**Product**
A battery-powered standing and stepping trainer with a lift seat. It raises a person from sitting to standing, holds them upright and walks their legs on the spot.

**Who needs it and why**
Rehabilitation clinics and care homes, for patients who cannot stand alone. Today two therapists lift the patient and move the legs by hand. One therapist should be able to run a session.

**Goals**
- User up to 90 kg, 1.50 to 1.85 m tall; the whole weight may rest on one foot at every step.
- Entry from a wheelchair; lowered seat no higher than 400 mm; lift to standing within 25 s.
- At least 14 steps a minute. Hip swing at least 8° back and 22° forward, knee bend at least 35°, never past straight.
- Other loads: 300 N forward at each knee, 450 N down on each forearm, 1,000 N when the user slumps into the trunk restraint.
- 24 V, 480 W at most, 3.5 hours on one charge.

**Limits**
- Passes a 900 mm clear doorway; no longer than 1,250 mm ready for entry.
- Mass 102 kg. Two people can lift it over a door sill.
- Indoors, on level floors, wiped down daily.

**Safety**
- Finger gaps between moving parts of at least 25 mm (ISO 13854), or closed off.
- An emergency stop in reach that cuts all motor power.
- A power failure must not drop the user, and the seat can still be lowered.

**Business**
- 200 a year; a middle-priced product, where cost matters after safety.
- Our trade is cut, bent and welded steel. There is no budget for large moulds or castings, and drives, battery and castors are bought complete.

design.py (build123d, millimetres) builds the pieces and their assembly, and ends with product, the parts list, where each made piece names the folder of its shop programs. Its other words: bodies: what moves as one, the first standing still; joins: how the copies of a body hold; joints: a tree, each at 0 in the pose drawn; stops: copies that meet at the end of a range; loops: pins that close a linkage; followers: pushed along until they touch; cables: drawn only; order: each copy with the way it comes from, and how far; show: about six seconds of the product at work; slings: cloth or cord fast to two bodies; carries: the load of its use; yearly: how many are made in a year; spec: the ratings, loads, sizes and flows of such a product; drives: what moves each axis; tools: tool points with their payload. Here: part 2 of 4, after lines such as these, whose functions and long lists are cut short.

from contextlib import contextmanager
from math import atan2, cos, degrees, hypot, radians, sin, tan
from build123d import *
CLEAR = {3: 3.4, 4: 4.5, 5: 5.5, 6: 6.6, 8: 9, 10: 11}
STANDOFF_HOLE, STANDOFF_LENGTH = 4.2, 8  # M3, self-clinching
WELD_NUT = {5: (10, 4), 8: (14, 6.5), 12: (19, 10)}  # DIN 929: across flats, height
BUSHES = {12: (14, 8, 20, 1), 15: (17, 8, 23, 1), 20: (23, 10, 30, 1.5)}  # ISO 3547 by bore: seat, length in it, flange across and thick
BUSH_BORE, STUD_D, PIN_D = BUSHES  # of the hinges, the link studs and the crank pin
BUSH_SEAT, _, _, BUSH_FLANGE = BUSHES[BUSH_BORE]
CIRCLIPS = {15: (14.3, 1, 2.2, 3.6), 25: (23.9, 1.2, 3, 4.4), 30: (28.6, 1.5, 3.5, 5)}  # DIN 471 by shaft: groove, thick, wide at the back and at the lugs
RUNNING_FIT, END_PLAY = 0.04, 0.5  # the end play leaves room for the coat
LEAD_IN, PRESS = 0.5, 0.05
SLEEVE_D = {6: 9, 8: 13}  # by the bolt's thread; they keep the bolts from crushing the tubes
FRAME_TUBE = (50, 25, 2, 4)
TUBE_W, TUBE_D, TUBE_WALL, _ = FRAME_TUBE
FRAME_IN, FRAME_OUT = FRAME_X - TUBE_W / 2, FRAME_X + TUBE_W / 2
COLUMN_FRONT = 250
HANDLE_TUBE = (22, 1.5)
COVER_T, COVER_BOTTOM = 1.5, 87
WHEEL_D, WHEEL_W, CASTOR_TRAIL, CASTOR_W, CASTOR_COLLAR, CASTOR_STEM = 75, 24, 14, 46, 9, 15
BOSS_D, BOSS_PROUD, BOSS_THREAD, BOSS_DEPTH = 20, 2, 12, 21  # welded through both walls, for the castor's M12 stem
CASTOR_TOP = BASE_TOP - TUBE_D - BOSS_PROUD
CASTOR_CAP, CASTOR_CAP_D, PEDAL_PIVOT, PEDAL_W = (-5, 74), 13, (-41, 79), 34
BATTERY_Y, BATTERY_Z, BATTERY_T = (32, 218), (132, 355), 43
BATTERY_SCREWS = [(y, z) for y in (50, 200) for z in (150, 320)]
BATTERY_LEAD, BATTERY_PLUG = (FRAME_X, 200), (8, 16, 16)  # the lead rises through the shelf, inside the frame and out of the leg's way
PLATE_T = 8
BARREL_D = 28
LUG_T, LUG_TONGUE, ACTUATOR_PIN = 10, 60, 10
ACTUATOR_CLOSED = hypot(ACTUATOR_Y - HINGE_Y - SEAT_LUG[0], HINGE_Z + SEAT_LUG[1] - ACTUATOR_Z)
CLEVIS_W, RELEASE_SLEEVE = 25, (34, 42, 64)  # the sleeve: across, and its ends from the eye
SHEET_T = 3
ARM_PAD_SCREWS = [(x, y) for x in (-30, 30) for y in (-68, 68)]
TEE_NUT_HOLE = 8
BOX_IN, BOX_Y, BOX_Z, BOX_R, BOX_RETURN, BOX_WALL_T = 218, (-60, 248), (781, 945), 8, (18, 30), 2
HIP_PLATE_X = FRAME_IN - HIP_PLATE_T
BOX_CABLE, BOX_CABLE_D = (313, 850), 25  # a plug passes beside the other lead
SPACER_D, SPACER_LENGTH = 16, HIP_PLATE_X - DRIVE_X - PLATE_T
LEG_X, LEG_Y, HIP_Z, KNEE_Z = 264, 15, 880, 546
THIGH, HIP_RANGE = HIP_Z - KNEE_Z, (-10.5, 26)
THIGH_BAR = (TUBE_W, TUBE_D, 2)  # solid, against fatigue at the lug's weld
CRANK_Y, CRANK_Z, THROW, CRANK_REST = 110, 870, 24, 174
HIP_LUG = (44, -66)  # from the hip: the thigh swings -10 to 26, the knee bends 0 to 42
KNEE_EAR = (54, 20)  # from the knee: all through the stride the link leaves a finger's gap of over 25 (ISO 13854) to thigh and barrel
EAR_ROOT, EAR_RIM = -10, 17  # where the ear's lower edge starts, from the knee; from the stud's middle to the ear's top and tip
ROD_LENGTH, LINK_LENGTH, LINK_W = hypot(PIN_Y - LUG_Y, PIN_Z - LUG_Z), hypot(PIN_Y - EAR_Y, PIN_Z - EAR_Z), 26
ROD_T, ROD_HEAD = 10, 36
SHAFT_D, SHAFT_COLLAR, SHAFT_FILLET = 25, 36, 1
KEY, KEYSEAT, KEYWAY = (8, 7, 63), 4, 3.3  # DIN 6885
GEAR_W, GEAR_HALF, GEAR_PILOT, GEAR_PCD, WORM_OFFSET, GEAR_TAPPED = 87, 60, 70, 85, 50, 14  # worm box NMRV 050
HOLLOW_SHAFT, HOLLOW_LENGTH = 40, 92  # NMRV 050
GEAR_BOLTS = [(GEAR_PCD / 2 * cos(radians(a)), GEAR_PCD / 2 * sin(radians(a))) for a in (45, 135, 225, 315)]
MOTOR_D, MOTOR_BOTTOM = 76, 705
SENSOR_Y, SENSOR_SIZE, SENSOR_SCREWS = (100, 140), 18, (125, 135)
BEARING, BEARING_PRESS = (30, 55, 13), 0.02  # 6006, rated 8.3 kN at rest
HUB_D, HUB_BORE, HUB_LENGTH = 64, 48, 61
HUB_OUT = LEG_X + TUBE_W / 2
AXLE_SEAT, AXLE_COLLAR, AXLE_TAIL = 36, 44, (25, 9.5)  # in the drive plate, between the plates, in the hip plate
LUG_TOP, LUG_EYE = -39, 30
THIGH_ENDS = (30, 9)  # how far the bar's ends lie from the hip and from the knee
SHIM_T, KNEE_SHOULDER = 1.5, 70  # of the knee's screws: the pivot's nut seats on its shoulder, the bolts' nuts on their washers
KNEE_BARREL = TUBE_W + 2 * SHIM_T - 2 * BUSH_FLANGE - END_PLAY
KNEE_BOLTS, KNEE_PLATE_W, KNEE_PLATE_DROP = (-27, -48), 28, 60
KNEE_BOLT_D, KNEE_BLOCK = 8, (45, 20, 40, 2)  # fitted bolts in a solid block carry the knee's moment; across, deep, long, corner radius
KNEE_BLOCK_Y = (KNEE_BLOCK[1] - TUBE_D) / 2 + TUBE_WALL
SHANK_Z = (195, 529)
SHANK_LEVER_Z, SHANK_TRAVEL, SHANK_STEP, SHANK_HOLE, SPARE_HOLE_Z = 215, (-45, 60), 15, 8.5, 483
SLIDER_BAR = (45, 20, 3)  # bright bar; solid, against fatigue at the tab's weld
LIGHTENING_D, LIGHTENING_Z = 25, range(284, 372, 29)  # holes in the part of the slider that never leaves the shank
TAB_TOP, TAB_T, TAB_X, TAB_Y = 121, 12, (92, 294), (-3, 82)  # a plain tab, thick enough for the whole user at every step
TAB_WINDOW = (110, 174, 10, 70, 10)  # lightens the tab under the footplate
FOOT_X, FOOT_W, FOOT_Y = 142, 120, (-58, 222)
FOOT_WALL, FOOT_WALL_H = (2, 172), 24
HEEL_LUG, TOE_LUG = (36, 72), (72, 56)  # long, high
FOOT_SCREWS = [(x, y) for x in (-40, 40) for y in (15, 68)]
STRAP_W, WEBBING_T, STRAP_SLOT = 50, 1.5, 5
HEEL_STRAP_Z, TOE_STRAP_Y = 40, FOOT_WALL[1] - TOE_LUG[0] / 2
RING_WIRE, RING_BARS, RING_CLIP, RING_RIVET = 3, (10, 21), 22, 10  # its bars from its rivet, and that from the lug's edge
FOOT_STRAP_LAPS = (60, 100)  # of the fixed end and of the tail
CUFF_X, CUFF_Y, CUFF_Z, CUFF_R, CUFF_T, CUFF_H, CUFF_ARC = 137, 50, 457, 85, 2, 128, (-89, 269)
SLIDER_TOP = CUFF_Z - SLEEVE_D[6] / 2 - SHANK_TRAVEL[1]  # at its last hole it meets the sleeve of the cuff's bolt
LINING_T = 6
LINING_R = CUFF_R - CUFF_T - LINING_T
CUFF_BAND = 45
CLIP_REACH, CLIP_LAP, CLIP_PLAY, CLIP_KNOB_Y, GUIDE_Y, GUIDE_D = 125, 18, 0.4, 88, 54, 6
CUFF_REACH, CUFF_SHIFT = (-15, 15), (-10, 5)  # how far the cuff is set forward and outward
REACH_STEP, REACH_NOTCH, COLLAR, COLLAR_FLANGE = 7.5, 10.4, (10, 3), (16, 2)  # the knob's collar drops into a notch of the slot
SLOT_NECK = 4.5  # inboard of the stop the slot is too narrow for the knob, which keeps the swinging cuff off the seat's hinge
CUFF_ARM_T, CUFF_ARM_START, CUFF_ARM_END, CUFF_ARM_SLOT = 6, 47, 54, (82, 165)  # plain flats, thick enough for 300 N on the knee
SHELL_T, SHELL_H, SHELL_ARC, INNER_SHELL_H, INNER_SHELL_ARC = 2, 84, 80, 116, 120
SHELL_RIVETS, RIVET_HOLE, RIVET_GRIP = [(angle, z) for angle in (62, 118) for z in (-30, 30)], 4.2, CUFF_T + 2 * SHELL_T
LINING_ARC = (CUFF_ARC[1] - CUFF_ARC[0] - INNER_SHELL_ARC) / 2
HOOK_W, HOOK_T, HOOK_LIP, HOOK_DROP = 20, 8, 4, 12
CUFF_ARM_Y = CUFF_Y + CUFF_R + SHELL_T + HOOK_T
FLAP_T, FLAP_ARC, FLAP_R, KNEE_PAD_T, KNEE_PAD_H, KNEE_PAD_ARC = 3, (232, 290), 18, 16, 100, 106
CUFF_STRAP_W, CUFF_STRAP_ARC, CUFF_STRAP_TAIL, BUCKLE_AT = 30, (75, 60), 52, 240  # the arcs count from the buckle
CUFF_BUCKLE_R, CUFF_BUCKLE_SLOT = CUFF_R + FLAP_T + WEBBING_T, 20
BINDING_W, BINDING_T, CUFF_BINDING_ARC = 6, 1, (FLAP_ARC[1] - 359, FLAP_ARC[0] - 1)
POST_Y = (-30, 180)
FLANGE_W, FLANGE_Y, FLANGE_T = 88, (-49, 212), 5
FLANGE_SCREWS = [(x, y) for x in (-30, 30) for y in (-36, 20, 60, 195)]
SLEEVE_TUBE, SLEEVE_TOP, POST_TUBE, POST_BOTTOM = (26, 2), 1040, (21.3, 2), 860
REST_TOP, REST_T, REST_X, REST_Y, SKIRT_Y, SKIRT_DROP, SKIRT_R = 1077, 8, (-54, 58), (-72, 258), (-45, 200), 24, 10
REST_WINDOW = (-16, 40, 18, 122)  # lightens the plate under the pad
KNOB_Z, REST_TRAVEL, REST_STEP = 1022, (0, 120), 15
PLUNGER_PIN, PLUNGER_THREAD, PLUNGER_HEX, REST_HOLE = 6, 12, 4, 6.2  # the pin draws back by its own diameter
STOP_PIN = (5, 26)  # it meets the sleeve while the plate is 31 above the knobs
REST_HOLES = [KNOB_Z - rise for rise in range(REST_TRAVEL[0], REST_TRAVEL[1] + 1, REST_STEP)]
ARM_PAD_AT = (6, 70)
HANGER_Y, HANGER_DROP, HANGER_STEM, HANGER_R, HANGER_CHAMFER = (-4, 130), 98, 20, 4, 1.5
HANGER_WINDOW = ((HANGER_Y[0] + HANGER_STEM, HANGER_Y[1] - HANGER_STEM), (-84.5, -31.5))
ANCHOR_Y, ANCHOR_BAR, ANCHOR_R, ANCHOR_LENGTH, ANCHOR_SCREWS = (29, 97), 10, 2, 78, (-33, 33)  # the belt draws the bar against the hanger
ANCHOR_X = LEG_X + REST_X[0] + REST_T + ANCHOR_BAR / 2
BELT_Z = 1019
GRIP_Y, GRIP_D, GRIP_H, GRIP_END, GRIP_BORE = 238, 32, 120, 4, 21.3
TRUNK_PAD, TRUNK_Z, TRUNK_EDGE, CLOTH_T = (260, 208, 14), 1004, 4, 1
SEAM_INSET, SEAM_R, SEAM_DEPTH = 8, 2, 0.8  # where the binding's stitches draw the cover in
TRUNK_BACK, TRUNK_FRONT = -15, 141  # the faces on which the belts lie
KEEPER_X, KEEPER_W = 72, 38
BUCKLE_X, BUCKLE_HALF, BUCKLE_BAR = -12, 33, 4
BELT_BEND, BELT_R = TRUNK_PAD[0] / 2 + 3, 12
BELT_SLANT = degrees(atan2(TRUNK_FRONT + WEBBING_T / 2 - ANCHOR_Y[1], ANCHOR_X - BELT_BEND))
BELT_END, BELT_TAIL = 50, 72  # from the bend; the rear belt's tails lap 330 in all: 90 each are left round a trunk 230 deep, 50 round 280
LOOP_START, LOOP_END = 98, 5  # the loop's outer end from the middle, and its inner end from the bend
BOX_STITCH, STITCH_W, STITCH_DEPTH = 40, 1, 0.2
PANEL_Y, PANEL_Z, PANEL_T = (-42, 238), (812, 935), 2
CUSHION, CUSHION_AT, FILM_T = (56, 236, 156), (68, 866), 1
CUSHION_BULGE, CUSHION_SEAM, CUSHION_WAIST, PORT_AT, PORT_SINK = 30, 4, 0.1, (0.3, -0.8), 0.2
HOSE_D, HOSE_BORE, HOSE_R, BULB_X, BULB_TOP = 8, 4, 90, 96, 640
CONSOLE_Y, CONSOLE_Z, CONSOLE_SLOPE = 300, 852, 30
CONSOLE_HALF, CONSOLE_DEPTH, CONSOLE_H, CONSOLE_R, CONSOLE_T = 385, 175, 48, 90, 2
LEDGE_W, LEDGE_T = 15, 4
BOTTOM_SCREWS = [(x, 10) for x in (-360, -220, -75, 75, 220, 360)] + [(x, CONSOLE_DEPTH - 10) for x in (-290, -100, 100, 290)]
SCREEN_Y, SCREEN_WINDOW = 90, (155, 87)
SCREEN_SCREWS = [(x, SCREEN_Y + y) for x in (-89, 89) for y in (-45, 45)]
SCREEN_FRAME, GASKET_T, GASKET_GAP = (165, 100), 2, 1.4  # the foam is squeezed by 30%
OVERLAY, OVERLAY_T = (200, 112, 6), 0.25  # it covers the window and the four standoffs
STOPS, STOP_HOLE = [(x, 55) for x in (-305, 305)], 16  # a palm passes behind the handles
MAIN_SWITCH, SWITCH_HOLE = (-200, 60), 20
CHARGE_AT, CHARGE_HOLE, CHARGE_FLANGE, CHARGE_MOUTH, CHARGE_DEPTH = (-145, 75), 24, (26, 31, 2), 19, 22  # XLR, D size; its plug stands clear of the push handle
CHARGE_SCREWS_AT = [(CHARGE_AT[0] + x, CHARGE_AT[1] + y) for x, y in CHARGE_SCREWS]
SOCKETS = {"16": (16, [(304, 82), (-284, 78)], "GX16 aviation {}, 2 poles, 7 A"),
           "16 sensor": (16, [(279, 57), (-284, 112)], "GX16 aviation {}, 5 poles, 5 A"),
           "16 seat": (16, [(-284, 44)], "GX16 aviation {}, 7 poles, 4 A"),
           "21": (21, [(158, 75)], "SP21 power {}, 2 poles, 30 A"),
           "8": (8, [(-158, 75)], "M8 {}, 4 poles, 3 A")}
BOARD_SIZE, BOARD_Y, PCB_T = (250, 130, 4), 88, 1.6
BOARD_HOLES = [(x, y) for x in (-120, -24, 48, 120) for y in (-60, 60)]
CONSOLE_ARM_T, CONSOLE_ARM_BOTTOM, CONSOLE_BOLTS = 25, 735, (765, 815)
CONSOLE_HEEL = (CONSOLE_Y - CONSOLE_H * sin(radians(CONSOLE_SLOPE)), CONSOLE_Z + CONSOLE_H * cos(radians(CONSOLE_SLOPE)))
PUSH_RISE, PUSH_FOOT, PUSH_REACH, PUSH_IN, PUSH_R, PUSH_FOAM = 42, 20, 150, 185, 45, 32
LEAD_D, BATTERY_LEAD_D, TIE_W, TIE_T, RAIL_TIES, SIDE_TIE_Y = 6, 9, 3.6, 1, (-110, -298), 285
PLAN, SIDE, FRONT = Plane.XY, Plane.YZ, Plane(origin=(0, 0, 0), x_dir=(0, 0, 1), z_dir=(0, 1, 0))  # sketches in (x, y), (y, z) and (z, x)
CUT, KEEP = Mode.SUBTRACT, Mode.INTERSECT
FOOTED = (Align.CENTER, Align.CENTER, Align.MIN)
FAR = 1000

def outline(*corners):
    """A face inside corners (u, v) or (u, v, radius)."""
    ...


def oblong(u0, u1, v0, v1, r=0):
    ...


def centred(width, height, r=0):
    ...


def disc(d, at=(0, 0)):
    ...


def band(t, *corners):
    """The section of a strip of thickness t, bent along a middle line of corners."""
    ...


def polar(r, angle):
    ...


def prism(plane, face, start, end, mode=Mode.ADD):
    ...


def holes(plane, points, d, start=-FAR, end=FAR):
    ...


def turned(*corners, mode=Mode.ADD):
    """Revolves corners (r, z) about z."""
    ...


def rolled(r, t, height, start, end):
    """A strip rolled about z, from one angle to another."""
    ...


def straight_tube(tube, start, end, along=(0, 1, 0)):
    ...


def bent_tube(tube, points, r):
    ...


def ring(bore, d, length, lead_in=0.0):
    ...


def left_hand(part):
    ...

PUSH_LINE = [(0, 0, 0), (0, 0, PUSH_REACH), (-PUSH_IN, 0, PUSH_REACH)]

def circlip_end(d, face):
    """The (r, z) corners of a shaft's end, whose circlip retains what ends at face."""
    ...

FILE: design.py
def make_hip_rod():
    with BuildPart() as piece:
        with BuildSketch(SIDE):
            Circle(ROD_HEAD / 2)
            with Locations((ROD_LENGTH / 2, 0)):
                SlotCenterToCenter(ROD_LENGTH, LINK_W)
        extrude(amount=ROD_T / 2, both=True)
        holes(SIDE, [(0, 0)], BUSHES[PIN_D][0])
        holes(SIDE, [(ROD_LENGTH, 0)], STUD_D)
    return piece.part


def make_knee_link():
    with BuildPart() as piece:
        prism(SIDE, oblong(-LINK_W / 2, LINK_LENGTH + LINK_W / 2, -LINK_W / 2, LINK_W / 2, LINK_W / 2), -PLATE_T / 2, PLATE_T / 2)
        holes(SIDE, [(0, 0), (LINK_LENGTH, 0)], BUSHES[STUD_D][0])
    return piece.part


# ================= Leg
def make_hip_hub():
    """Its two seats are bored once it is welded to the thigh."""
    _, seat, width = BEARING
    c, r, s, b = LEAD_IN, HUB_D / 2, (seat - BEARING_PRESS) / 2, HUB_BORE / 2
    end = [(b, width), (s, width), (s, c), (s + c, 0), (r - c, 0), (r, c)]
    with BuildPart() as piece:
        turned(*end, *[(x, HUB_LENGTH - z) for x, z in end[::-1]])
    return piece.part


AXLE_START = HIP_PLATE_X + AXLE_TAIL[1]
AXLE_STEPS = (AXLE_TAIL[1], AXLE_TAIL[1] + SPACER_LENGTH, AXLE_START - HUB_OUT, AXLE_START - HUB_OUT + HUB_LENGTH)  # where tail, collar, seat and bearings end


def make_hip_axle():
    """Held in both plates: it is pressed into the drive plate, and its tail is the pilot on which the leg hangs in the hip plate."""
    c, tail, collar, seat, (z0, z1, z2, z3) = LEAD_IN, (AXLE_TAIL[0] - RUNNING_FIT) / 2, AXLE_COLLAR / 2, (AXLE_SEAT + PRESS) / 2, AXLE_STEPS
    with BuildPart() as piece:
        turned((0, 0), (tail - 2 * c, 0), (tail, 2 * c), (tail, z0), (collar, z0), (collar, z1), (seat, z1), (seat, z2 - c), (seat - c, z2), (BEARING[0] / 2 - 0.01, z2, SHAFT_FILLET), *circlip_end(BEARING[0], z3))
    return piece.part


def make_thigh():
    with BuildPart() as piece:
        prism(PLAN, centred(*THIGH_BAR), THIGH_ENDS[1] - THIGH, -THIGH_ENDS[0])
        holes(SIDE, [(0, 0)], HUB_D)
        holes(SIDE, [(0, -THIGH)], BARREL_D)
    return piece.part


def make_thigh_lug():
    (y, z), root, r = HIP_LUG, TUBE_D / 2, LUG_EYE / 2
    with BuildPart() as piece:
        prism(SIDE, outline((root, z - r), (y + r, z - r, r), (y + r, z + r, r), (root, LUG_TOP)), -PLATE_T / 2, PLATE_T / 2)
        holes(SIDE, [HIP_LUG], BUSHES[STUD_D][0])
    return piece.part


def make_knee_barrel():
    return ring(BUSH_SEAT, BARREL_D, KNEE_BARREL, LEAD_IN)


def make_inner_knee_plate():
    half, (y, z) = KNEE_PLATE_W / 2, KNEE_EAR
    ear = [(half, EAR_ROOT, 30), (y + EAR_RIM, z - EAR_RIM, 6), (y + EAR_RIM, z + EAR_RIM, 14), (-half, z + EAR_RIM, 30)]
    with BuildPart() as piece:
        prism(SIDE, outline((-half, -KNEE_PLATE_DROP, 6), (half, -KNEE_PLATE_DROP, 6), *ear), -PLATE_T / 2, PLATE_T / 2)
        holes(SIDE, [(0, 0)], BUSH_BORE)
        holes(SIDE, [KNEE_EAR], STUD_D)
        holes(SIDE, [(0, z) for z in KNEE_BOLTS], KNEE_BOLT_D)
    return piece.part


def make_outer_knee_plate():
    half = KNEE_PLATE_W / 2
    with BuildPart() as piece:
        prism(SIDE, outline((-half, -KNEE_PLATE_DROP, 6), (half, -KNEE_PLATE_DROP, 6), (half, 19, 12), (-half, 19, 12)), -PLATE_T / 2, PLATE_T / 2)
        holes(SIDE, [(0, 0)], BUSH_BORE)
        holes(SIDE, [(0, z) for z in KNEE_BOLTS], KNEE_BOLT_D)
    return piece.part


def make_knee_shim():
    with BuildPart() as piece:
        prism(SIDE, oblong(-10, 10, KNEE_BOLTS[1] - 9, KNEE_BOLTS[0] + 9, 4), -SHIM_T / 2, SHIM_T / 2)
        holes(SIDE, [(0, z) for z in KNEE_BOLTS], CLEAR[8])
    return piece.part


def make_shank():
    with BuildPart() as piece:
        straight_tube(FRAME_TUBE, *SHANK_Z, (0, 0, 1))
        holes(SIDE, [(0, KNEE_Z + z) for z in KNEE_BOLTS], KNEE_BOLT_D)
        holes(FRONT, [(CUFF_Z, 0)], SLEEVE_D[6])
        holes(FRONT, [(SPARE_HOLE_Z, 0)], CLEAR[6])
        holes(FRONT, [(SHANK_LEVER_Z, 0)], SHANK_HOLE)
    return piece.part


def make_knee_block():
    """Laid against the shank's rear wall, welded all round in its mouth, then drilled and reamed with it."""
    w, deep, length, r = KNEE_BLOCK
    with BuildPart() as piece:
        prism(PLAN, Pos(0, KNEE_BLOCK_Y) * centred(w, deep, r), SHANK_Z[1] - length, SHANK_Z[1])
        holes(SIDE, [(0, KNEE_Z + z) for z in KNEE_BOLTS], KNEE_BOLT_D)
    return piece.part


def make_cuff_sleeve():
    return ring(CLEAR[6], SLEEVE_D[6], TUBE_D, 0.3)


def make_shank_slider():
    with BuildPart() as piece:
        prism(PLAN, centred(*SLIDER_BAR), TAB_TOP, SLIDER_TOP)
        holes(FRONT, [(SHANK_LEVER_Z - rise, 0) for rise in range(SHANK_TRAVEL[0], SHANK_TRAVEL[1] + 1, SHANK_STEP)], SHANK_HOLE)
        holes(FRONT, [(z, 0) for z in LIGHTENING_Z], LIGHTENING_D)
    return piece.part


def make_foot_tab():
    with BuildPart() as piece:
        prism(PLAN, oblong(*TAB_X, *TAB_Y, 5), -TAB_T / 2, TAB_T / 2)
        prism(PLAN, oblong(*TAB_WINDOW), -FAR, FAR, CUT)
        holes(PLAN, [(FOOT_X + x, y) for x, y in FOOT_SCREWS], 5)
    return piece.part


HEEL_RIVET, TOE_RIVET = (FOOT_WALL[0] + RING_RIVET, HEEL_STRAP_Z), (TOE_STRAP_Y, TOE_LUG[1] - RING_RIVET)


def make_footplate():
    half, (heel, toe), (rear, front), t = FOOT_W / 2, FOOT_Y, FOOT_WALL, SHEET_T
    flat, top = half - 2 * t, HEEL_LUG[1]
    lug_end, lug_start = rear + HEEL_LUG[0], front - TOE_LUG[0]
    with BuildPart() as piece:
        prism(FRONT, band(t, (top, t / 2 - half), (t / 2, t / 2 - half, 1.5 * t), (t / 2, half - t / 2, 1.5 * t), (top, half - t / 2)), rear, front)
        prism(SIDE, outline((rear, 0), (front, 0), (front, TOE_LUG[1], 6), (lug_start, TOE_LUG[1], 6), (lug_start - 12, FOOT_WALL_H, 16), (lug_end + 12, FOOT_WALL_H, 16), (lug_end - 8, top, 8), (rear, top, 6)), -FAR, FAR, KEEP)
        prism(PLAN, outline((-flat, heel, flat), (flat, heel, flat), (flat, toe, 18), (-flat, toe, 18)), 0, t)
        holes(SIDE, [HEEL_RIVET, TOE_RIVET], RIVET_HOLE)
        holes(PLAN, FOOT_SCREWS, CLEAR[5])
    return piece.part


def make_foot_strap():
    """Hook-and-loop webbing between two rings: one end is laid back on its inner face, the tail on its outer face."""
    r, bar, beside = (RING_WIRE + WEBBING_T) / 2, (FOOT_W + RING_WIRE) / 2, WEBBING_T + 0.05
    fixed, tail = ([(bar - 9, 0, r), (bar - 4, -r, r), (bar + r, -r, r), (bar + r, r, r), (bar - 4, r, r), (bar - 9, beside, r), (bar - 9 - lap, beside)] for lap in FOOT_STRAP_LAPS)
    with BuildPart() as piece:
        prism(PLAN, band(WEBBING_T, *[(-x, -y, *bend) for x, y, *bend in fixed[::-1]], *tail), -STRAP_W / 2, STRAP_W / 2)
    return piece.part


# ================= Knee cuff; z = 0 is its middle
CLIP_X = LEG_X - TUBE_W / 2 - CUFF_ARM_T  # the face on which the cuff's arm slides


def make_cuff_clip():
    with BuildPart() as piece:
        prism(SIDE, oblong(LEG_Y - TUBE_D / 2 - SHEET_T, CLIP_REACH, -CUFF_BAND / 2, CUFF_BAND / 2), CLIP_X, CLIP_X + CUFF_ARM_T)
        fillet(piece.edges().filter_by(Axis.X).group_by(Axis.Y)[-1], 6)
        prism(SIDE, oblong(GUIDE_Y + CUFF_REACH[0] - GUIDE_D / 2, CLIP_KNOB_Y + CUFF_REACH[1] + 3, -CLEAR[6] / 2, CLEAR[6] / 2, CLEAR[6] / 2), -FAR, FAR, CUT)
        holes(SIDE, [(CLIP_KNOB_Y + CUFF_REACH[0] + k * REACH_STEP, 0) for k in range(round((CUFF_REACH[1] - CUFF_REACH[0]) / REACH_STEP) + 1)], REACH_NOTCH)
    return piece.part


def make_index_collar():
    """Screwed up to its knob, so that it lifts out of the notch as the knob is undone."""
    (d, length), (flange, t) = COLLAR, COLLAR_FLANGE
    with BuildPart() as piece:
        turned((3, 0), (flange / 2, 0), (flange / 2, t), (d / 2, t), (d / 2, t + length - LEAD_IN), (d / 2 - LEAD_IN, t + length), (3, t + length))
    return piece.part


def make_cuff_lap():
    """Two are welded to the clip and straddle the shank."""
    half = CUFF_BAND / 2
    with BuildPart() as piece:
        prism(FRONT, outline((-half, -TUBE_W / 2), (half, -TUBE_W / 2), (half, CLIP_LAP, 6), (-half, CLIP_LAP, 6)), 0, SHEET_T)
        holes(FRONT, [(0, 0)], CLEAR[6])
    return piece.part


def make_cuff_arm():
    t, stop = CUFF_ARM_T, CUFF_X + CUFF_SHIFT[0] - 3
    x, y = CLIP_X - t / 2, CUFF_ARM_Y + t / 2
    with BuildPart() as piece:
        prism(PLAN, band(t, (x, CUFF_ARM_START), (x, y, 1.5 * t), (CUFF_ARM_END, y)), -CUFF_BAND / 2, CUFF_BAND / 2)
        half = CUFF_BAND / 2
        prism(FRONT, outline((-half, FAR), (-half, CUFF_ARM_END + half, 15), (0, CUFF_ARM_END, 6), (half, CUFF_ARM_END + half, 15), (half, FAR)), -FAR, FAR, KEEP)
        holes(SIDE, [(CLIP_KNOB_Y, 0)], 6)
        holes(SIDE, [(GUIDE_Y, 0)], GUIDE_D + 0.1)
        for w, start in ((SLOT_NECK, CUFF_ARM_SLOT[0]), (CLEAR[6], stop)):
            prism(FRONT, oblong(-w / 2, w / 2, start, CUFF_ARM_SLOT[1], w / 2), -FAR, FAR, CUT)
    return piece.part


def make_shell_hook():
    """Welded to the shell, it takes the knob and hangs over the arm's edge, so that the cuff can't turn; y = 0 is the arm's back."""
    edge = CUFF_BAND / 2 + 0.4
    with BuildPart() as piece:
        prism(SIDE, outline((-HOOK_T, -HOOK_DROP), (0, -HOOK_DROP), (0, edge), (CUFF_ARM_T, edge), (CUFF_ARM_T, edge + HOOK_LIP, 2), (-HOOK_T, edge + HOOK_LIP)), -HOOK_W / 2, HOOK_W / 2)
        holes(FRONT, [(0, 0)], 6)
    return piece.part


def rivet_holes():
    for angle, z in SHELL_RIVETS:
        holes(Plane((0, 0, z), (0, 0, 1), (*polar(1, angle), 0)), [(0, 0)], RIVET_HOLE, 0, FAR)


def cuff_shell(r, height, arc):
    with BuildPart() as piece:
        rolled(r, SHELL_T, height, 90 - arc / 2, 90 + arc / 2)
        fillet([e for e in piece.edges().filter_by(GeomType.LINE) if abs(e.length - SHELL_T) < 0.01], 8)
        rivet_holes()
    return piece.part

def make_cuff_shell():
    return cuff_shell(CUFF_R, SHELL_H, SHELL_ARC)


def make_inner_cuff_shell():
    """The wrap is riveted between the two shells."""
    return cuff_shell(CUFF_R - CUFF_T - SHELL_T, INNER_SHELL_H, INNER_SHELL_ARC)


def make_cuff():
    """The cloth wrap, which opens at the back."""
    with BuildPart() as piece:
        rolled(CUFF_R - CUFF_T, CUFF_T, CUFF_H, *CUFF_ARC)
        rivet_holes()
    return piece.part


def make_cuff_binding():
    with BuildPart() as piece:
        rolled(CUFF_R, BINDING_T, BINDING_W, *CUFF_BINDING_ARC)
    return piece.part


def make_cuff_lining():
    with BuildPart() as piece:
        rolled(LINING_R, LINING_T, CUFF_H, 0, LINING_ARC)
    return piece.part


def make_cuff_flap():
    with BuildPart() as piece:
        rolled(CUFF_R, FLAP_T, CUFF_H, *FLAP_ARC)
        fillet([e for e in piece.edges().filter_by(GeomType.LINE) if abs(e.length - FLAP_T) < 0.01], FLAP_R)
    return piece.part


def make_knee_pad():
    with BuildPart() as piece:
        rolled(CUFF_R - CUFF_T - SHELL_T - KNEE_PAD_T, KNEE_PAD_T, KNEE_PAD_H, 90 - KNEE_PAD_ARC / 2, 90 + KNEE_PAD_ARC / 2)
    return piece.part


def cuff_strap(lies_on, way, reach, tail):
    """From a sewn loop round the buckle's bar, which lies on +x, along the cuff to the angle reach."""
    t, leaves = WEBBING_T, 19
    r, slot, over = lies_on + t / 2, CUFF_BUCKLE_SLOT + (STRAP_SLOT - t) / 2 - 0.5, CUFF_BUCKLE_R + BUCKLE_BAR + t / 2
    under = (r - slot * sin(radians(leaves))) / cos(radians(leaves))
    end = Vector(*polar(r, reach)) + Vector(*polar(tail, reach + 90))
    corners = [polar(r + t + 0.4, leaves + 7), (over, slot + 9, 4), (over, slot, 2.3), (under, slot, 2.3), (*polar(r / cos(radians(reach - leaves) / 2), (reach + leaves) / 2), r), (end.X, end.Y)]
    with BuildPart() as piece:
        prism(PLAN, band(t, *[(x, way * y, *bend) for x, y, *bend in corners]), -CUFF_STRAP_W / 2, CUFF_STRAP_W / 2)
    return piece.part


def make_fixed_cuff_strap():
    return cuff_strap(CUFF_R, -1, CUFF_STRAP_ARC[0], 3)


def make_pull_cuff_strap():
    return cuff_strap(CUFF_R + FLAP_T, 1, CUFF_STRAP_ARC[1], CUFF_STRAP_TAIL)


# ================= Forearm rests
def make_post_flange():
    with BuildPart() as piece:
        prism(PLAN, oblong(-FLANGE_W / 2, FLANGE_W / 2, *FLANGE_Y, 10), 0, FLANGE_T)
        holes(PLAN, [(0, y) for y in POST_Y], SLEEVE_TUBE[0] - 2 * SLEEVE_TUBE[1])
        holes(PLAN, FLANGE_SCREWS, CLEAR[5])
    return piece.part


def make_post_sleeve():
    with BuildPart() as piece:
        straight_tube(SLEEVE_TUBE, BOX_Z[1] + FLANGE_T, SLEEVE_TOP, (0, 0, 1))
        holes(SIDE, [(0, KNOB_Z)], CLEAR[6], -FAR, 0)
    return piece.part


def make_rest_post():
    with BuildPart() as piece:
        straight_tube(POST_TUBE, POST_BOTTOM, REST_TOP - REST_T, (0, 0, 1))
        holes(SIDE, [(0, z) for z in REST_HOLES], REST_HOLE, -FAR, 0)
        holes(SIDE, [(0, SLEEVE_TOP + STOP_PIN[0] / 2)], STOP_PIN[0])
    return piece.part


def make_right_rest_plate(edge=HANGER_CHAMFER):
    """Its inner edge is folded down to a skirt and a closed hanger; both belts pass through the hanger's window to their anchor bars."""
    t, (x0, x1), (rear, front), belt = REST_T, REST_X, HANGER_Y, BELT_Z - REST_TOP
    flat = x0 + t + SKIRT_R
    hanger = [(rear, -SKIRT_DROP, 14), (rear, -HANGER_DROP, 8), (front, -HANGER_DROP, 8), (front, -SKIRT_DROP, 14)]
    with BuildPart() as piece:
        prism(FRONT, band(t, (-HANGER_DROP, x0 + t / 2), (-t / 2, x0 + t / 2, SKIRT_R + t / 2), (-t / 2, 0)), *SKIRT_Y)
        prism(SIDE, outline((SKIRT_Y[0], 0), (SKIRT_Y[0], -SKIRT_DROP, 5), *hanger, (SKIRT_Y[1], -SKIRT_DROP, 5), (SKIRT_Y[1], 0)), -FAR, FAR, KEEP)
        prism(PLAN, outline((flat, REST_Y[0], 15), (x1, REST_Y[0], 15), (x1, SKIRT_Y[1] + 15, 15), (20, REST_Y[1], 15), (-20, REST_Y[1], 15), (flat, SKIRT_Y[1] + 15, 15)), -t, 0)
        prism(PLAN, oblong(*REST_WINDOW, 15), -FAR, FAR, CUT)
        prism(SIDE, oblong(*HANGER_WINDOW[0], *HANGER_WINDOW[1], HANGER_R), -FAR, FAR, CUT)
        if edge:
            chamfer(piece.faces().filter_by(Axis.X).sort_by(Axis.X)[0].inner_wires()[0].edges(), edge)
        holes(SIDE, [(y, belt + z) for y in ANCHOR_Y for z in ANCHOR_SCREWS], CLEAR[5])
        holes(PLAN, [(ARM_PAD_AT[0] + x, ARM_PAD_AT[1] + y) for x, y in ARM_PAD_SCREWS], CLEAR[6])
    return piece.part


def make_left_rest_plate(edge=HANGER_CHAMFER):
    return left_hand(make_right_rest_plate(edge))


def make_belt_anchor():
    """Slid through a belt's sewn loop and bolted across the hanger's window at both ends."""
    with BuildPart() as piece:
        prism(PLAN, centred(ANCHOR_BAR, ANCHOR_BAR, ANCHOR_R), -ANCHOR_LENGTH / 2, ANCHOR_LENGTH / 2)
        holes(SIDE, [(0, z) for z in ANCHOR_SCREWS], 5)
    return piece.part


def make_grip_post():
    with BuildPart() as piece:
        straight_tube(HANDLE_TUBE, 0, GRIP_H - GRIP_END, (0, 0, 1))
    return piece.part


def trunk_outline(inset):
    w, h, _ = TRUNK_PAD
    quarter = [(w / 2, h / 2 - 44, 55), (w / 2 - 75, h / 2, 90)]
    half = quarter + [(-x, z, r) for x, z, r in quarter[::-1]]
    edge = outline(*[(way * x, way * z, r) for way in (1, -1) for x, z, r in half]).outer_wire()
    return Face(edge.offset_2d(-inset) if inset else edge)


def trunk_half(inset, mode=Mode.ADD):
    face = TRUNK_PAD[2] / 2
    block = Solid.extrude(trunk_outline(inset), (0, 0, face - inset))
    seam = Pos(0, 0, face + SEAM_R - SEAM_DEPTH) * trunk_outline(SEAM_INSET).outer_wire()
    furrow = Solid.sweep(Plane(seam @ 0, x_dir=(0, 0, 1), z_dir=seam % 0) * disc(2 * (SEAM_R + inset)), seam)
    add(block.fillet(TRUNK_EDGE - inset, block.edges().group_by(Axis.Z)[-1]) - furrow, mode=mode)


def make_trunk_pad_foam():
    """Cut square; the covers round its edges."""
    half = TRUNK_PAD[2] / 2 - CLOTH_T
    with BuildPart() as piece:
        prism(PLAN, trunk_outline(CLOTH_T + 1), -half, half)
    return piece.part


def make_trunk_pad_cover():
    """Two of them are sewn together round the foam."""
    with BuildPart() as piece:
        trunk_half(0)
        trunk_half(CLOTH_T, CUT)
    return piece.part


def make_right_keeper():
    """Sewn down the pad from seam to seam, it bridges the belt; z = 0 is the belt's middle."""
    t, edge, ramp, r, over = WEBBING_T, STRAP_W / 2 + 0.5, 5, 3, 2.5 * WEBBING_T
    with BuildPart() as piece:
        prism(SIDE, band(t, (t / 2, -FAR), (t / 2, -edge - ramp, r), (over, -edge, r), (over, edge, r), (t / 2, edge + ramp, r), (t / 2, FAR)), KEEPER_X - KEEPER_W / 2, KEEPER_X + KEEPER_W / 2)
        prism(Plane.XZ, Pos(0, TRUNK_Z - BELT_Z) * trunk_outline(SEAM_INSET + SEAM_R), -FAR, FAR, KEEP)
    return piece.part


def make_left_keeper():
    return left_hand(make_right_keeper())


def on_belt(layer, run=0):
    """A point on the middle line of a layer of webbing, at the pad's edge or so far from it toward the anchor. Layer 0 is the belt, and y = 0 the pad's face."""
    out = layer * (WEBBING_T + 0.05)
    shift = Vector(polar(run, -BELT_SLANT)) + Vector(polar(out, 90 - BELT_SLANT)) if run else Vector(out * tan(radians(BELT_SLANT / 2)), out)
    return BELT_BEND + shift.X, WEBBING_T / 2 + shift.Y


def make_belt_loop(stitched=True):
    """It lies round an anchor bar; the belt's end is box-stitched between its two ends on the bench."""
    half, r, x, y = (ANCHOR_BAR + WEBBING_T) / 2, ANCHOR_R + WEBBING_T / 2, ANCHOR_X, ANCHOR_Y[1] - TRUNK_FRONT
    eye = [(x - 4, y + half, r), (x + half, y + half, r), (x + half, y - half, r), (x - 4, y - half, r)]
    outer = [(LOOP_START, on_belt(1)[1]), (*on_belt(1), BELT_R + WEBBING_T), (*on_belt(1, BELT_END + 5), BELT_R)]
    with BuildPart() as piece:
        prism(PLAN, band(WEBBING_T, *outer, *eye, (*on_belt(-1, BELT_END + 5), BELT_R), on_belt(-1, LOOP_END)), -STRAP_W / 2, STRAP_W / 2)
        if stitched:
            with BuildSketch(Plane(on_belt(1, (LOOP_END + BELT_END) / 2), (0, 0, 1), polar(1, 90 - BELT_SLANT)).offset(WEBBING_T / 2)):
                Rectangle(BOX_STITCH, BOX_STITCH)
                Rectangle(BOX_STITCH - 2 * STITCH_W, BOX_STITCH - 2 * STITCH_W, mode=CUT)
                for angle in (45, -45):
                    Rectangle(1.37 * BOX_STITCH, STITCH_W, rotation=angle)
            extrude(amount=-STITCH_DEPTH, mode=CUT)
    return piece.part


def make_front_belt():
    end = [(*on_belt(0), BELT_R), on_belt(0, BELT_END)]
    with BuildPart() as piece:
        prism(PLAN, band(WEBBING_T, *[(-x, *rest) for x, *rest in end[::-1]], *end), -STRAP_W / 2, STRAP_W / 2)
    return piece.part


def make_belt_binding():
    with BuildPart() as piece:
        prism(FRONT, centred(BINDING_W, 2 * LOOP_START), 0, BINDING_T)
    return piece.part


def rear_belt(hand):
    """Led round one of the buckle's bars and laid back on itself with hook-and-loop, which sets its length; y = 0 is the pad's face."""
    r, y, bar = (BUCKLE_BAR + WEBBING_T) / 2, WEBBING_T / 2, hand * BUCKLE_X + BUCKLE_HALF - BUCKLE_BAR / 2
    lap, over = on_belt(1)[1], on_belt(2)[1]
    tail = [on_belt(3, BELT_TAIL), (*on_belt(2), BELT_R + 2 * WEBBING_T), (LOOP_START - 1, over, r), (LOOP_START - 6, lap, r)]
    eye = [(bar + 9, lap, r), (bar + 3, y + 2 * r, r), (bar - r, y + 2 * r, r), (bar - r, y, r)]
    with BuildPart() as piece:
        prism(PLAN, band(WEBBING_T, *[(hand * u, -v, *bend) for u, v, *bend in (*tail, *eye, (*on_belt(0), BELT_R), on_belt(0, BELT_END))]), -STRAP_W / 2, STRAP_W / 2)
    return piece.part


def make_right_rear_belt():
    return rear_belt(1)


def make_left_rear_belt():
    return rear_belt(-1)


def make_cushion_panel():
    with BuildPart() as piece:
        prism(SIDE, oblong(*PANEL_Y, *PANEL_Z, 10), -PANEL_T / 2, PANEL_T / 2)
    return piece.part


def cushion_skin(u, v):
    """A point of the face toward the user; u runs along it and v up, from -1 to 1. The seams draw in between the corners."""
    bulge = (1 - (u ** 2 + 2 * u ** 6) / 3) * (1 - (v ** 2 + 2 * v ** 6) / 3)
    return Vector(FILM_T - CUSHION_BULGE * bulge, u * CUSHION[1] / 2 * (1 - CUSHION_WAIST * (1 - v ** 2) / 2), v * CUSHION[2] / 2 * (1 - CUSHION_WAIST * (1 - u ** 2)))


def cushion_normal(u, v, step=0.001):
    return (cushion_skin(u, v + step) - cushion_skin(u, v - step)).cross(cushion_skin(u + step, v) - cushion_skin(u - step, v)).normalized()


PORT = Plane(cushion_skin(*PORT_AT) - cushion_normal(*PORT_AT) * PORT_SINK, z_dir=cushion_normal(*PORT_AT))


def dome(inset, flat):
    """One half of the cushion as blown up, from its seam at x = 0; the back one lies flat where it meets the panel."""
    grid = [sin(radians(a)) for a in range(-90, 91, 10)]
    skin = Face.make_surface_from_array_of_points([[cushion_skin(u, v) + Vector(inset, 0, 0) for u in grid] for v in grid], tol=0.05, max_deg=5)
    with BuildPart() as piece:
        extrude(skin, amount=CUSHION[0], dir=(1, 0, 0))
        split(bisect_by=SIDE, keep=Keep.BOTTOM)
        if flat:
            split(bisect_by=SIDE.offset(inset - CUSHION[0] / 2))
    return piece.part


def cushion_rim(seam):
    rim = [(p.Y + u * seam, p.Z + v * seam) for u, v in ((1, -1), (1, 0), (1, 1), (0, 1), (-1, 1), (-1, 0), (-1, -1), (0, -1), (1, -1)) for p in [cushion_skin(u, v)]]
    return Face(Wire([Edge.make_three_point_arc(*rim[k:k + 3]) for k in range(0, 8, 2)]))


def cushion_film(flat):
    """A limp film with a flat rim, drawn as blown up; two are welded rim to rim, and lie flat when the bulb's screw is opened."""
    with BuildPart() as piece:
        prism(SIDE, cushion_rim(CUSHION_SEAM), -FILM_T, 0)
        add(dome(0, flat))
        add(dome(FILM_T, flat), mode=CUT)
    return piece.part


def make_cushion_back():
    return cushion_film(True)


def make_right_air_cushion():
    # Bladder and cover are one film
    with BuildPart() as piece:
        add(cushion_film(False))
        holes(PORT, [(0, 0)], HOSE_BORE, -3, 3)
    return piece.part


def make_left_air_cushion():
    return left_hand(make_right_air_cushion())


# ================= Console; z = 0 is its underside and y = 0 its back
def console_plan(inset, rear):
    x, y, r = CONSOLE_HALF - inset, CONSOLE_DEPTH - inset, CONSOLE_R - inset
    return outline((-x, rear), (x, rear), (x, y, r), (-x, y, r))


def make_console_top():
    t, x = CONSOLE_T, CONSOLE_HALF - CONSOLE_T
    with BuildPart() as piece:
        prism(SIDE, band(t, (t / 2, 0), (t / 2, CONSOLE_H - t / 2, 1.5 * t), (10, CONSOLE_H - t / 2)), -x, x)
        prism(PLAN, console_plan(t, 10), CONSOLE_H - t, CONSOLE_H)
        prism(PLAN, Pos(0, SCREEN_Y) * centred(*SCREEN_WINDOW, 2), -FAR, FAR, CUT)
        holes(PLAN, SCREEN_SCREWS, STANDOFF_HOLE)
        holes(PLAN, STOPS, STOP_HOLE + 0.2)
        holes(PLAN, [MAIN_SWITCH], SWITCH_HOLE)
        holes(PLAN, [CHARGE_AT], CHARGE_HOLE)
        holes(PLAN, CHARGE_SCREWS_AT, 3.2)
    return piece.part


def make_screen_gasket():
    with BuildPart() as piece:
        prism(PLAN, centred(*SCREEN_FRAME, 2), 0, GASKET_T)
        prism(PLAN, centred(*SCREEN_WINDOW, 2), -FAR, FAR, CUT)
    return piece.part


def make_screen_overlay():
    """Clear self-adhesive film, laid over glass and top in one wipeable face."""
    with BuildPart() as piece:
        prism(PLAN, centred(*OVERLAY), 0, OVERLAY_T)
    return piece.part


def make_console_rim():
    x, y, r = (size - CONSOLE_T / 2 for size in (CONSOLE_HALF, CONSOLE_DEPTH, CONSOLE_R))
    with BuildPart() as piece:
        prism(PLAN, band(CONSOLE_T, (-x, 0), (-x, y, r), (x, y, r), (x, 0)), 0, CONSOLE_H)
    return piece.part


def make_console_ledge():
    with BuildPart() as piece:
        prism(PLAN, console_plan(CONSOLE_T, CONSOLE_T), COVER_T, COVER_T + LEDGE_T)
        prism(PLAN, console_plan(CONSOLE_T + LEDGE_W, CONSOLE_T + LEDGE_W), -FAR, FAR, CUT)
        holes(PLAN, BOTTOM_SCREWS, 4)
    return piece.part


def make_console_bottom():
    with BuildPart() as piece:
        prism(PLAN, console_plan(CONSOLE_T + 0.5, CONSOLE_T + 0.5), 0, COVER_T)
        holes(PLAN, BOTTOM_SCREWS, CLEAR[4])
        holes(PLAN, [(x, BOARD_Y + y) for x, y in BOARD_HOLES], STANDOFF_HOLE)
        for d, places, _ in SOCKETS.values():
            holes(PLAN, places, d + 0.2)
    return piece.part


def make_console_arm():
    front, (y, z) = COLUMN_FRONT + CONSOLE_ARM_T, CONSOLE_HEEL
    top = z + (y - COLUMN_FRONT) / tan(radians(PUSH_RISE))
    with BuildPart() as piece:
        prism(SIDE, outline((COLUMN_FRONT, CONSOLE_ARM_BOTTOM), (front, CONSOLE_ARM_BOTTOM, 20), (front, CONSOLE_Z - 15, 10), (CONSOLE_Y, CONSOLE_Z), CONSOLE_HEEL, (COLUMN_FRONT, top)), -CONSOLE_ARM_T / 2, CONSOLE_ARM_T / 2)
        holes(FRONT, [(z, 0) for z in CONSOLE_BOLTS], CLEAR[8])
    return piece.part


def make_push_handle():
    with BuildPart() as piece:
        bent_tube(HANDLE_TUBE, PUSH_LINE, PUSH_R)
    return piece.part


def make_controller_board():
    with BuildPart() as piece:
        prism(PLAN, centred(*BOARD_SIZE), 0, PCB_T)
        holes(PLAN, BOARD_HOLES, 3.2)
    return piece.part


# ================= Standard parts. A screw's origin is the face that bears; its shank points to -z.
def hexagon(across_flats):
    return outline(*[polar(across_flats / 2 / cos(radians(30)), a) for a in range(0, 360, 60)])


def make_button_screw(d, length):
    head, h, key = {3: (5.7, 1.65, 2), 4: (7.6, 2.2, 2.5), 5: (9.5, 2.75, 3), 6: (10.5, 3.3, 4), 8: (14, 4.4, 5)}[d]  # ISO 7380
    with BuildPart() as piece:
        turned((0, -length), (d / 2 - 0.5, -length), (d / 2, 0.5 - length), (d / 2, 0), (head / 2, 0), (head / 2, 0.15 * h), (0.36 * head, 0.75 * h), (0.2 * head + 0.6, h), (0, h))
        prism(PLAN, hexagon(key), 0.4 * h, h, CUT)
    return piece.part


def make_cap_screw(d, length):
    head, key = {3: (5.5, 2.5), 8: (13, 6)}[d]  # ISO 4762
    with BuildPart() as piece:
        turned((0, -length), (d / 2 - 0.5, -length), (d / 2, 0.5 - length), (d / 2, 0), (head / 2, 0), (head / 2, 0.9 * d), (head / 2 - 0.1 * d, d), (0, d))
        prism(PLAN, hexagon(key), d / 2, d, CUT)
    return piece.part


def make_tapping_screw():
    with BuildPart() as piece:
        turned((0, -9.5), (0.4, -9.5), (2.1, -6.1), (2.1, 0), (4, 0), (4, 2), (2.6, 3.4), (0, 3.4))
        for arms in ((4, 0.9), (0.9, 4)):
            prism(PLAN, centred(*arms), 1.8, 4, CUT)
    return piece.part


def make_circlip(d):
    groove, t, back, lug = CIRCLIPS[d]
    r = groove / 2
    with BuildPart() as piece:
        prism(PLAN, disc(groove + 1.6 * back, (0, 0.2 * back)), 0, t)
        prism(PLAN, oblong(-6, 6, -r - lug + 1, 0, 1), 0, t)
        holes(PLAN, [(0, 0)], groove)
        holes(PLAN, [(x, 2.8 - r - lug) for x in (-4, 4)], 2 if d > 20 else 1.7)
        prism(PLAN, oblong(-2, 2, -FAR, 0), -FAR, FAR, CUT)
    return piece.part


SHOULDER = {12: (18, 9, 10, 16), 10: (16, 7, 8, 13), 8: (13, 5.5, 6, 11)}  # ISO 7379: head, its height, thread, its length


def make_shoulder_screw(d, length):
    head, h, thread, tail = SHOULDER[d]
    r, tip = d / 2 - 0.02, -length - tail
    with BuildPart() as piece:
        turned((0, tip), (thread / 2 - 1, tip), (thread / 2, tip + 1), (thread / 2, -length), (r - 0.4, -length), (r, 0.4 - length), (r, 0), (head / 2, 0), (head / 2, h - 1), (head / 2 - 1, h), (0, h))
        prism(PLAN, hexagon(d / 2), h / 2, h, CUT)
    return piece.part


def make_lock_nut(d):
    flats, h, top = {3: (5.5, 2.4, 4), 6: (10, 5.2, 6.9), 8: (13, 6.8, 9.2)}[d]  # ISO 10511
    with BuildPart() as piece:
        prism(PLAN, hexagon(flats), 0, h)
        Cylinder(0.46 * flats, top, align=FOOTED)
        Hole(d / 2)
    return piece.part


CAPPED = {6: (13, 14, 11.5), 8: (17, 17, 13), 10: (21, 22, 18)}  # across, high, depth of thread


def make_capped_nut(d):
    across, h, deep = CAPPED[d]
    with BuildPart() as piece:
        turned((d / 2, 0), (across / 2, 0), (across / 2, h, 0.42 * across), (0, h), (0, deep), (d / 2, deep))
    return piece.part


def make_weld_nut(d):
    with BuildPart() as piece:
        prism(PLAN, hexagon(WELD_NUT[d][0]), 0, WELD_NUT[d][1])
        Hole(d / 2)
    return piece.part


def make_dowel_pin(d, length):
    r, c = d / 2, d / 10  # ISO 2338
    with BuildPart() as piece:
        turned((0, 0), (r - c, 0), (r, c), (r, length - c), (r - c, length), (0, length))
    return piece.part


def make_guide_pin():
    """z = 0 is the underside of its head."""
    r, length = GUIDE_D / 2, 2 * CUFF_ARM_T  # ISO 2341
    with BuildPart() as piece:
        turned((0, -length), (r - 1, -length), (r, 1 - length), (r, 0), (5, 0), (5, 1.5), (4.5, 2), (0, 2))
    return piece.part


def make_stop_pin():
    with BuildPart() as piece:
        add(ring(STOP_PIN[0] - 2, STOP_PIN[0] + PRESS, STOP_PIN[1], 0.3))
        prism(PLAN, oblong(-0.2, 0.2, 0, FAR), -FAR, FAR, CUT)
    return piece.part


GLAND_THREAD, GLANDS = 8, {12: (15, 16.8, 22, 6)}  # across flats, cap, height, cable


def make_cable_gland(d):
    flats, cap, h, bore = GLANDS[d]
    with BuildPart() as piece:
        turned((0, -GLAND_THREAD), (d / 2, -GLAND_THREAD), (d / 2, 0), (0.4 * flats, 0), (0.4 * flats, 5.5), (cap / 2, 5.5), (cap / 2, h - 5), (0.4 * flats, h), (0, h))
        prism(PLAN, hexagon(flats), 0, 3.5)
        Hole(bore / 2)
    return piece.part


def make_cable_bushing(panel):
    r, barb = BOX_CABLE_D / 2 - 0.05, -panel - 0.1
    with BuildPart() as piece:
        turned((r - 1.2, 1.6), (r + 2, 1.6, 1), (r + 2, 0), (r, 0), (r, barb), (r + 0.5, barb), (r - 0.2, barb - 3), (r - 1.2, barb - 3))
        for angle in (0, 60, 120):
            prism(PLAN, Rot(0, 0, angle) * centred(FAR, 1), -FAR, -0.3, CUT)
        prism(PLAN, oblong(0, FAR, -0.2, 0.2), -FAR, FAR, CUT)
    return piece.part


def make_tee_nut():
    with BuildPart() as piece:
        turned((3, 1.3), (9.5, 1.3), (9.5, 0), (TEE_NUT_HOLE / 2, 0), (TEE_NUT_HOLE / 2, -7.7), (3, -7.7))
    return piece.part


def make_rivet():
    with BuildPart() as piece:
        head = [(2, 0), (3.5, 0), (2.6, 2.4, 2.2), (0, 2.4)]
        turned(*head, *[(r, -RIVET_GRIP - z, *radius) for r, z, *radius in head[::-1]])
    return piece.part


def make_bush(bore):
    seat, length, flange, t = BUSHES[bore]
    r = (seat + PRESS) / 2
    with BuildPart() as piece:
        turned((bore / 2 + 0.02, t, t), (flange / 2, t), (flange / 2, 0), (r, 0), (r, 0.4 - length), (seat / 2 - 0.3, -length), (bore / 2 + 0.02, -length))
    return piece.part


def make_key():
    with BuildPart() as piece:
        prism(SIDE, centred(KEY[0], KEY[2], KEY[0] / 2), 0, KEY[1])
    return piece.part


def make_tube_plug(tube, head=3):
    def face(inset):
        return disc(tube[0] - 2 * inset) if len(tube) == 2 else centred(tube[0] - 2 * inset, tube[1] - 2 * inset, max(tube[3] - inset, 0.5))

    wall = tube[1] if len(tube) == 2 else tube[2]
    with BuildPart() as piece:
        prism(PLAN, face(0), 0, head)
        prism(PLAN, face(wall + 1), -12, 0)
        for z in (-12, -8, -4):
            prism(PLAN, face(wall - 0.04), z, z + 1.5)
        prism(PLAN, face(wall + 2.5), -12, 0, CUT)
    return piece.part


def make_cable_tie(w, h):
    with BuildPart() as piece:
        prism(PLAN, centred(w + 2 * TIE_T, h + 2 * TIE_T, 3 + TIE_T), -TIE_W / 2, TIE_W / 2)
        prism(PLAN, centred(w, h, 3), -FAR, FAR, CUT)
    return piece.part


# ================= Bought units
CASTOR_DECK = CASTOR_TOP - CASTOR_COLLAR
CASTOR_AXLE = (-CASTOR_TRAIL, WHEEL_D / 2)


def make_castor_stem():
    with BuildPart() as piece:
        turned((0, CASTOR_DECK - 9), (8, CASTOR_DECK - 9), (8, CASTOR_DECK), (22, CASTOR_DECK), (22, CASTOR_TOP, 2), (BOSS_THREAD / 2, CASTOR_TOP), (BOSS_THREAD / 2, CASTOR_TOP + CASTOR_STEM), (0, CASTOR_TOP + CASTOR_STEM))
    return piece.part


def make_castor_fork():
    y, z = CASTOR_AXLE
    with BuildPart() as piece:
        prism(SIDE, outline((-40, CASTOR_DECK, 8), (y - 30, z - 29, 28), (y + 29, z - 29, 28), (26, 62, 30), (26, CASTOR_DECK, 4)), -CASTOR_W / 2, CASTOR_W / 2)
        fillet(piece.faces().filter_by(Axis.X).edges(), 3.5)
        with Locations([(x, *PEDAL_PIVOT) for x in (-PEDAL_W / 2, PEDAL_W / 2)]):
            Sphere(7.5)
        prism(SIDE, oblong(-FAR, PEDAL_PIVOT[0], PEDAL_PIVOT[1] - 9, PEDAL_PIVOT[1] + 8), -PEDAL_W / 2, PEDAL_W / 2, CUT)
        holes(SIDE, [CASTOR_AXLE], WHEEL_D + 6, -WHEEL_W / 2 - 1, WHEEL_W / 2 + 1)
        holes(SIDE, [CASTOR_AXLE], 8)
        holes(PLAN, [(0, 0)], 16.1, CASTOR_DECK - 9, FAR)
    return piece.part


def make_castor_wheel():
    with BuildPart() as piece:
        turned((4.05, -WHEEL_W / 2 - 0.8), (10, -WHEEL_W / 2 - 0.8), (10, -WHEEL_W / 2), (WHEEL_D / 2, -WHEEL_W / 2, 7), (WHEEL_D / 2, WHEEL_W / 2, 7), (10, WHEEL_W / 2), (10, WHEEL_W / 2 + 0.8), (4.05, WHEEL_W / 2 + 0.8))
    return piece.part


def make_castor_axle():
    end = [(4, CASTOR_W / 2), (16, CASTOR_W / 2), (15, CASTOR_W / 2 + 1.5), (0, CASTOR_W / 2 + 1.5)]
    with BuildPart() as piece:
        turned(*end, *[(r, -z) for r, z in end[::-1]])
    return piece.part


def make_castor_cap():
    with BuildPart() as piece:
        turned((0, 0), (CASTOR_CAP_D / 2, 0), (CASTOR_CAP_D / 2 - 0.5, 1), (0, 1))
    return piece.part


def make_castor_pedal():
    with BuildPart() as piece:
        prism(SIDE, band(4, (-36, 82), (-52, 80, 8), (-58, 72, 8), (-74, 70)), -PEDAL_W / 2, PEDAL_W / 2)
        prism(PLAN, oblong(-PEDAL_W / 2, PEDAL_W / 2, -74, 0, 9), 0, FAR, KEEP)
        add(make_castor_fork(), mode=CUT)
    return piece.part


def make_gearmotor_case():
    """Worm box, planetary stage and upright motor. x = 0 is the middle of the box, whose two faces are alike."""
    half, front, neck, bottom = GEAR_W / 2, WORM_OFFSET + 40, BOX_Z[0] - CRANK_Z + 12, MOTOR_BOTTOM - CRANK_Z
    with BuildPart() as piece:
        prism(SIDE, outline((-GEAR_HALF, -GEAR_HALF, 10), (front, -GEAR_HALF, 4), (front, GEAR_HALF, 14), (-GEAR_HALF, GEAR_HALF, 14)), -half, half)
        prism(SIDE, disc(GEAR_PILOT), -HOLLOW_LENGTH / 2, HOLLOW_LENGTH / 2)
        with Locations((0, WORM_OFFSET, neck)):
            Cylinder(MOTOR_D / 2 - 4, -GEAR_HALF - neck, align=FOOTED)
        prism(PLAN, disc(MOTOR_D, (0, WORM_OFFSET)), bottom, neck)
        holes(PLAN, [(0, WORM_OFFSET)], 12, bottom, bottom + GLAND_THREAD + 1)
        prism(SIDE, disc(14, (WORM_OFFSET, bottom + 16)), -MOTOR_D / 2 - 1.5, MOTOR_D / 2 + 1.5)  # brush caps
        holes(SIDE, [(0, 0)], HOLLOW_SHAFT + 0.1)
        holes(SIDE, GEAR_BOLTS, 8, -half, GEAR_TAPPED - half)
        holes(SIDE, GEAR_BOLTS, 8, half - GEAR_TAPPED, half)
    return piece.part


def make_gearmotor_shaft():
    end = [(SHAFT_D / 2, 1.2), (SHAFT_D / 2 + 1.2, 0), (HOLLOW_SHAFT / 2, 0)]
    with BuildPart() as piece:
        turned(*end, *[(r, HOLLOW_LENGTH - z) for r, z in end[::-1]])
        prism(PLAN, oblong(0, SHAFT_D / 2 + KEYWAY, -KEY[0] / 2, KEY[0] / 2), -FAR, FAR, CUT)
    return piece.part

def make_home_switch():
    half = SENSOR_SIZE / 2
    with BuildPart() as piece:
        prism(SIDE, oblong(*SENSOR_Y, -half, half, 2), -half, half)
        holes(SIDE, [(y, 0) for y in SENSOR_SCREWS], CLEAR[3])
    return piece.part


def clevis(y0, y1, pin, slot):
    prism(SIDE, oblong(y0, y1, -12, 12, 5), -CLEVIS_W / 2, CLEVIS_W / 2)
    prism(PLAN, oblong(-LUG_T / 2 - 0.2, LUG_T / 2 + 0.2, *slot), -FAR, FAR, CUT)
    holes(SIDE, [(pin, 0)], ACTUATOR_PIN + 0.05)


ROD_D, ROD_INSIDE = 25, 60


def make_actuator_case():
    """The origin is the rear pin, and the rod points to -y."""
    nose = RELEASE_SLEEVE[2] + 2 - ACTUATOR_CLOSED
    with BuildPart() as piece:
        prism(SIDE, outline((-20, 28, 10), (-92, 28, 8), (-92, -48, 12), (-20, -48, 12)), -31, 31)
        fillet(piece.faces().filter_by(Axis.X).edges(), 5)
        prism(PLAN, disc(58, (0, -56)), -128, -48)
        prism(FRONT, centred(42, 36, 10), nose, -92)
        clevis(-26, 12, 0, (-18, FAR))
        holes(FRONT, [(0, 0)], ROD_D + 0.1, -FAR, -ROD_INSIDE)
    return piece.part


def make_actuator_rod():
    """Turning the sleeve by hand lets the seat down without power."""
    eye, (sleeve, start, end) = -ACTUATOR_CLOSED, RELEASE_SLEEVE
    with BuildPart() as piece:
        prism(FRONT, disc(sleeve), eye + start, eye + end)
        holes(FRONT, [polar(sleeve / 2 + 1, a) for a in range(0, 360, 30)], 5)
        prism(FRONT, disc(ROD_D), eye + 34, -ROD_INSIDE)
        clevis(eye - 12, eye + 40, eye, (-FAR, eye + 30))
    return piece.part


def make_battery():
    with BuildPart() as piece:
        prism(SIDE, oblong(*BATTERY_Y, *BATTERY_Z, 6), 0, BATTERY_T)
        holes(SIDE, BATTERY_SCREWS, 5, 0, 9)
        prism(PLAN, Pos(BATTERY_LEAD[0] - FRAME_IN, BATTERY_LEAD[1]) * centred(*BATTERY_PLUG[:2], 1), BATTERY_Z[1] - BATTERY_PLUG[2] / 2, FAR, CUT)
    return piece.part


def make_battery_plug():
    w, length, h = BATTERY_PLUG
    with BuildPart() as piece:
        prism(PLAN, centred(w + PRESS, length + PRESS, 1), -h / 2, 0)
        prism(PLAN, centred(w + 3, length + 2, 2), 0, h)
    return piece.part


def make_plunger_body():
    """z = 0 is the end of its thread."""
    length = WELD_NUT[PLUNGER_THREAD][1]
    with BuildPart() as piece:
        Cylinder(PLUNGER_THREAD / 2, length, align=FOOTED)
        prism(PLAN, hexagon(14), length, length + PLUNGER_HEX)
        Hole(PLUNGER_PIN / 2 + 0.03)
    return piece.part


def make_star_knob():
    """The plunger's sprung pin with its knob, drawn with the pin out."""
    r, neck = (PLUNGER_PIN - RUNNING_FIT) / 2, WELD_NUT[PLUNGER_THREAD][1] + PLUNGER_HEX
    with BuildPart() as piece:
        turned((0, -PLUNGER_PIN), (r - LEAD_IN, -PLUNGER_PIN), (r, LEAD_IN - PLUNGER_PIN), (r, neck), (6, neck), (7, neck + 5), (16, neck + 6), (16, neck + 16, 3), (0, neck + 16))
        holes(PLAN, [polar(18, a * 360 / 7) for a in range(7)], 9)
    return piece.part


WING_STUD, REACH_STUD = 12, 16


def make_wing_knob(stud_length):
    with BuildPart() as piece:
        turned((0, -stud_length), (3, -stud_length), (3, 0), (6.5, 0), (6, 12), (0, 12))
        prism(SIDE, outline((-6, 4), (6, 4), (17, 9, 3), (17, 19, 5), (-17, 19, 5), (-17, 9, 3)), -3, 3)
    return piece.part


def make_strap_ring():
    """A wire loop in a folded clip; the origin is the rivet's hole on the lug's face, and the loop points to +y."""
    w, (near, far), half = RING_WIRE, RING_BARS, STRAP_W / 2 + RING_WIRE + 1
    with BuildPart() as piece:
        prism(SIDE, oblong(near - w / 2, far + w / 2, -half, half, 4), 0, w)
        prism(SIDE, oblong(near + w / 2, far - w / 2, w - half, half - w, 1), -FAR, FAR, CUT)
        fillet(piece.faces().filter_by(Axis.X).edges(), w / 2 - 0.05)
        prism(SIDE, oblong(-6, near + w / 2 + 0.5, -RING_CLIP / 2, RING_CLIP / 2, 2), 0, w)
        holes(SIDE, [(0, 0)], RIVET_HOLE)
    return piece.part


def lever(d, stud_length, reach):
    """The stud points to -z, and the handle hangs toward -y."""
    with BuildPart() as piece:
        turned((0, -stud_length), (d / 2 - 0.6, -stud_length), (d / 2, 0.6 - stud_length), (d / 2, 0), (8, 0), (8, 17, 6), (0, 17))
        prism(SIDE, outline((0, 5), (0, 14), (-30, 18, 20), (-reach, 20, 1.5), (-reach, 15, 1.5), (-30, 10, 20)), -4, 4)
    return piece.part


CAM_STUD, CLAMP_STUD, CLAMP_THREAD = 40, 33, 8


def make_cam_lever():
    return lever(6, CAM_STUD, 104)


def make_clamp_lever():
    return lever(8, CLAMP_STUD, 42)
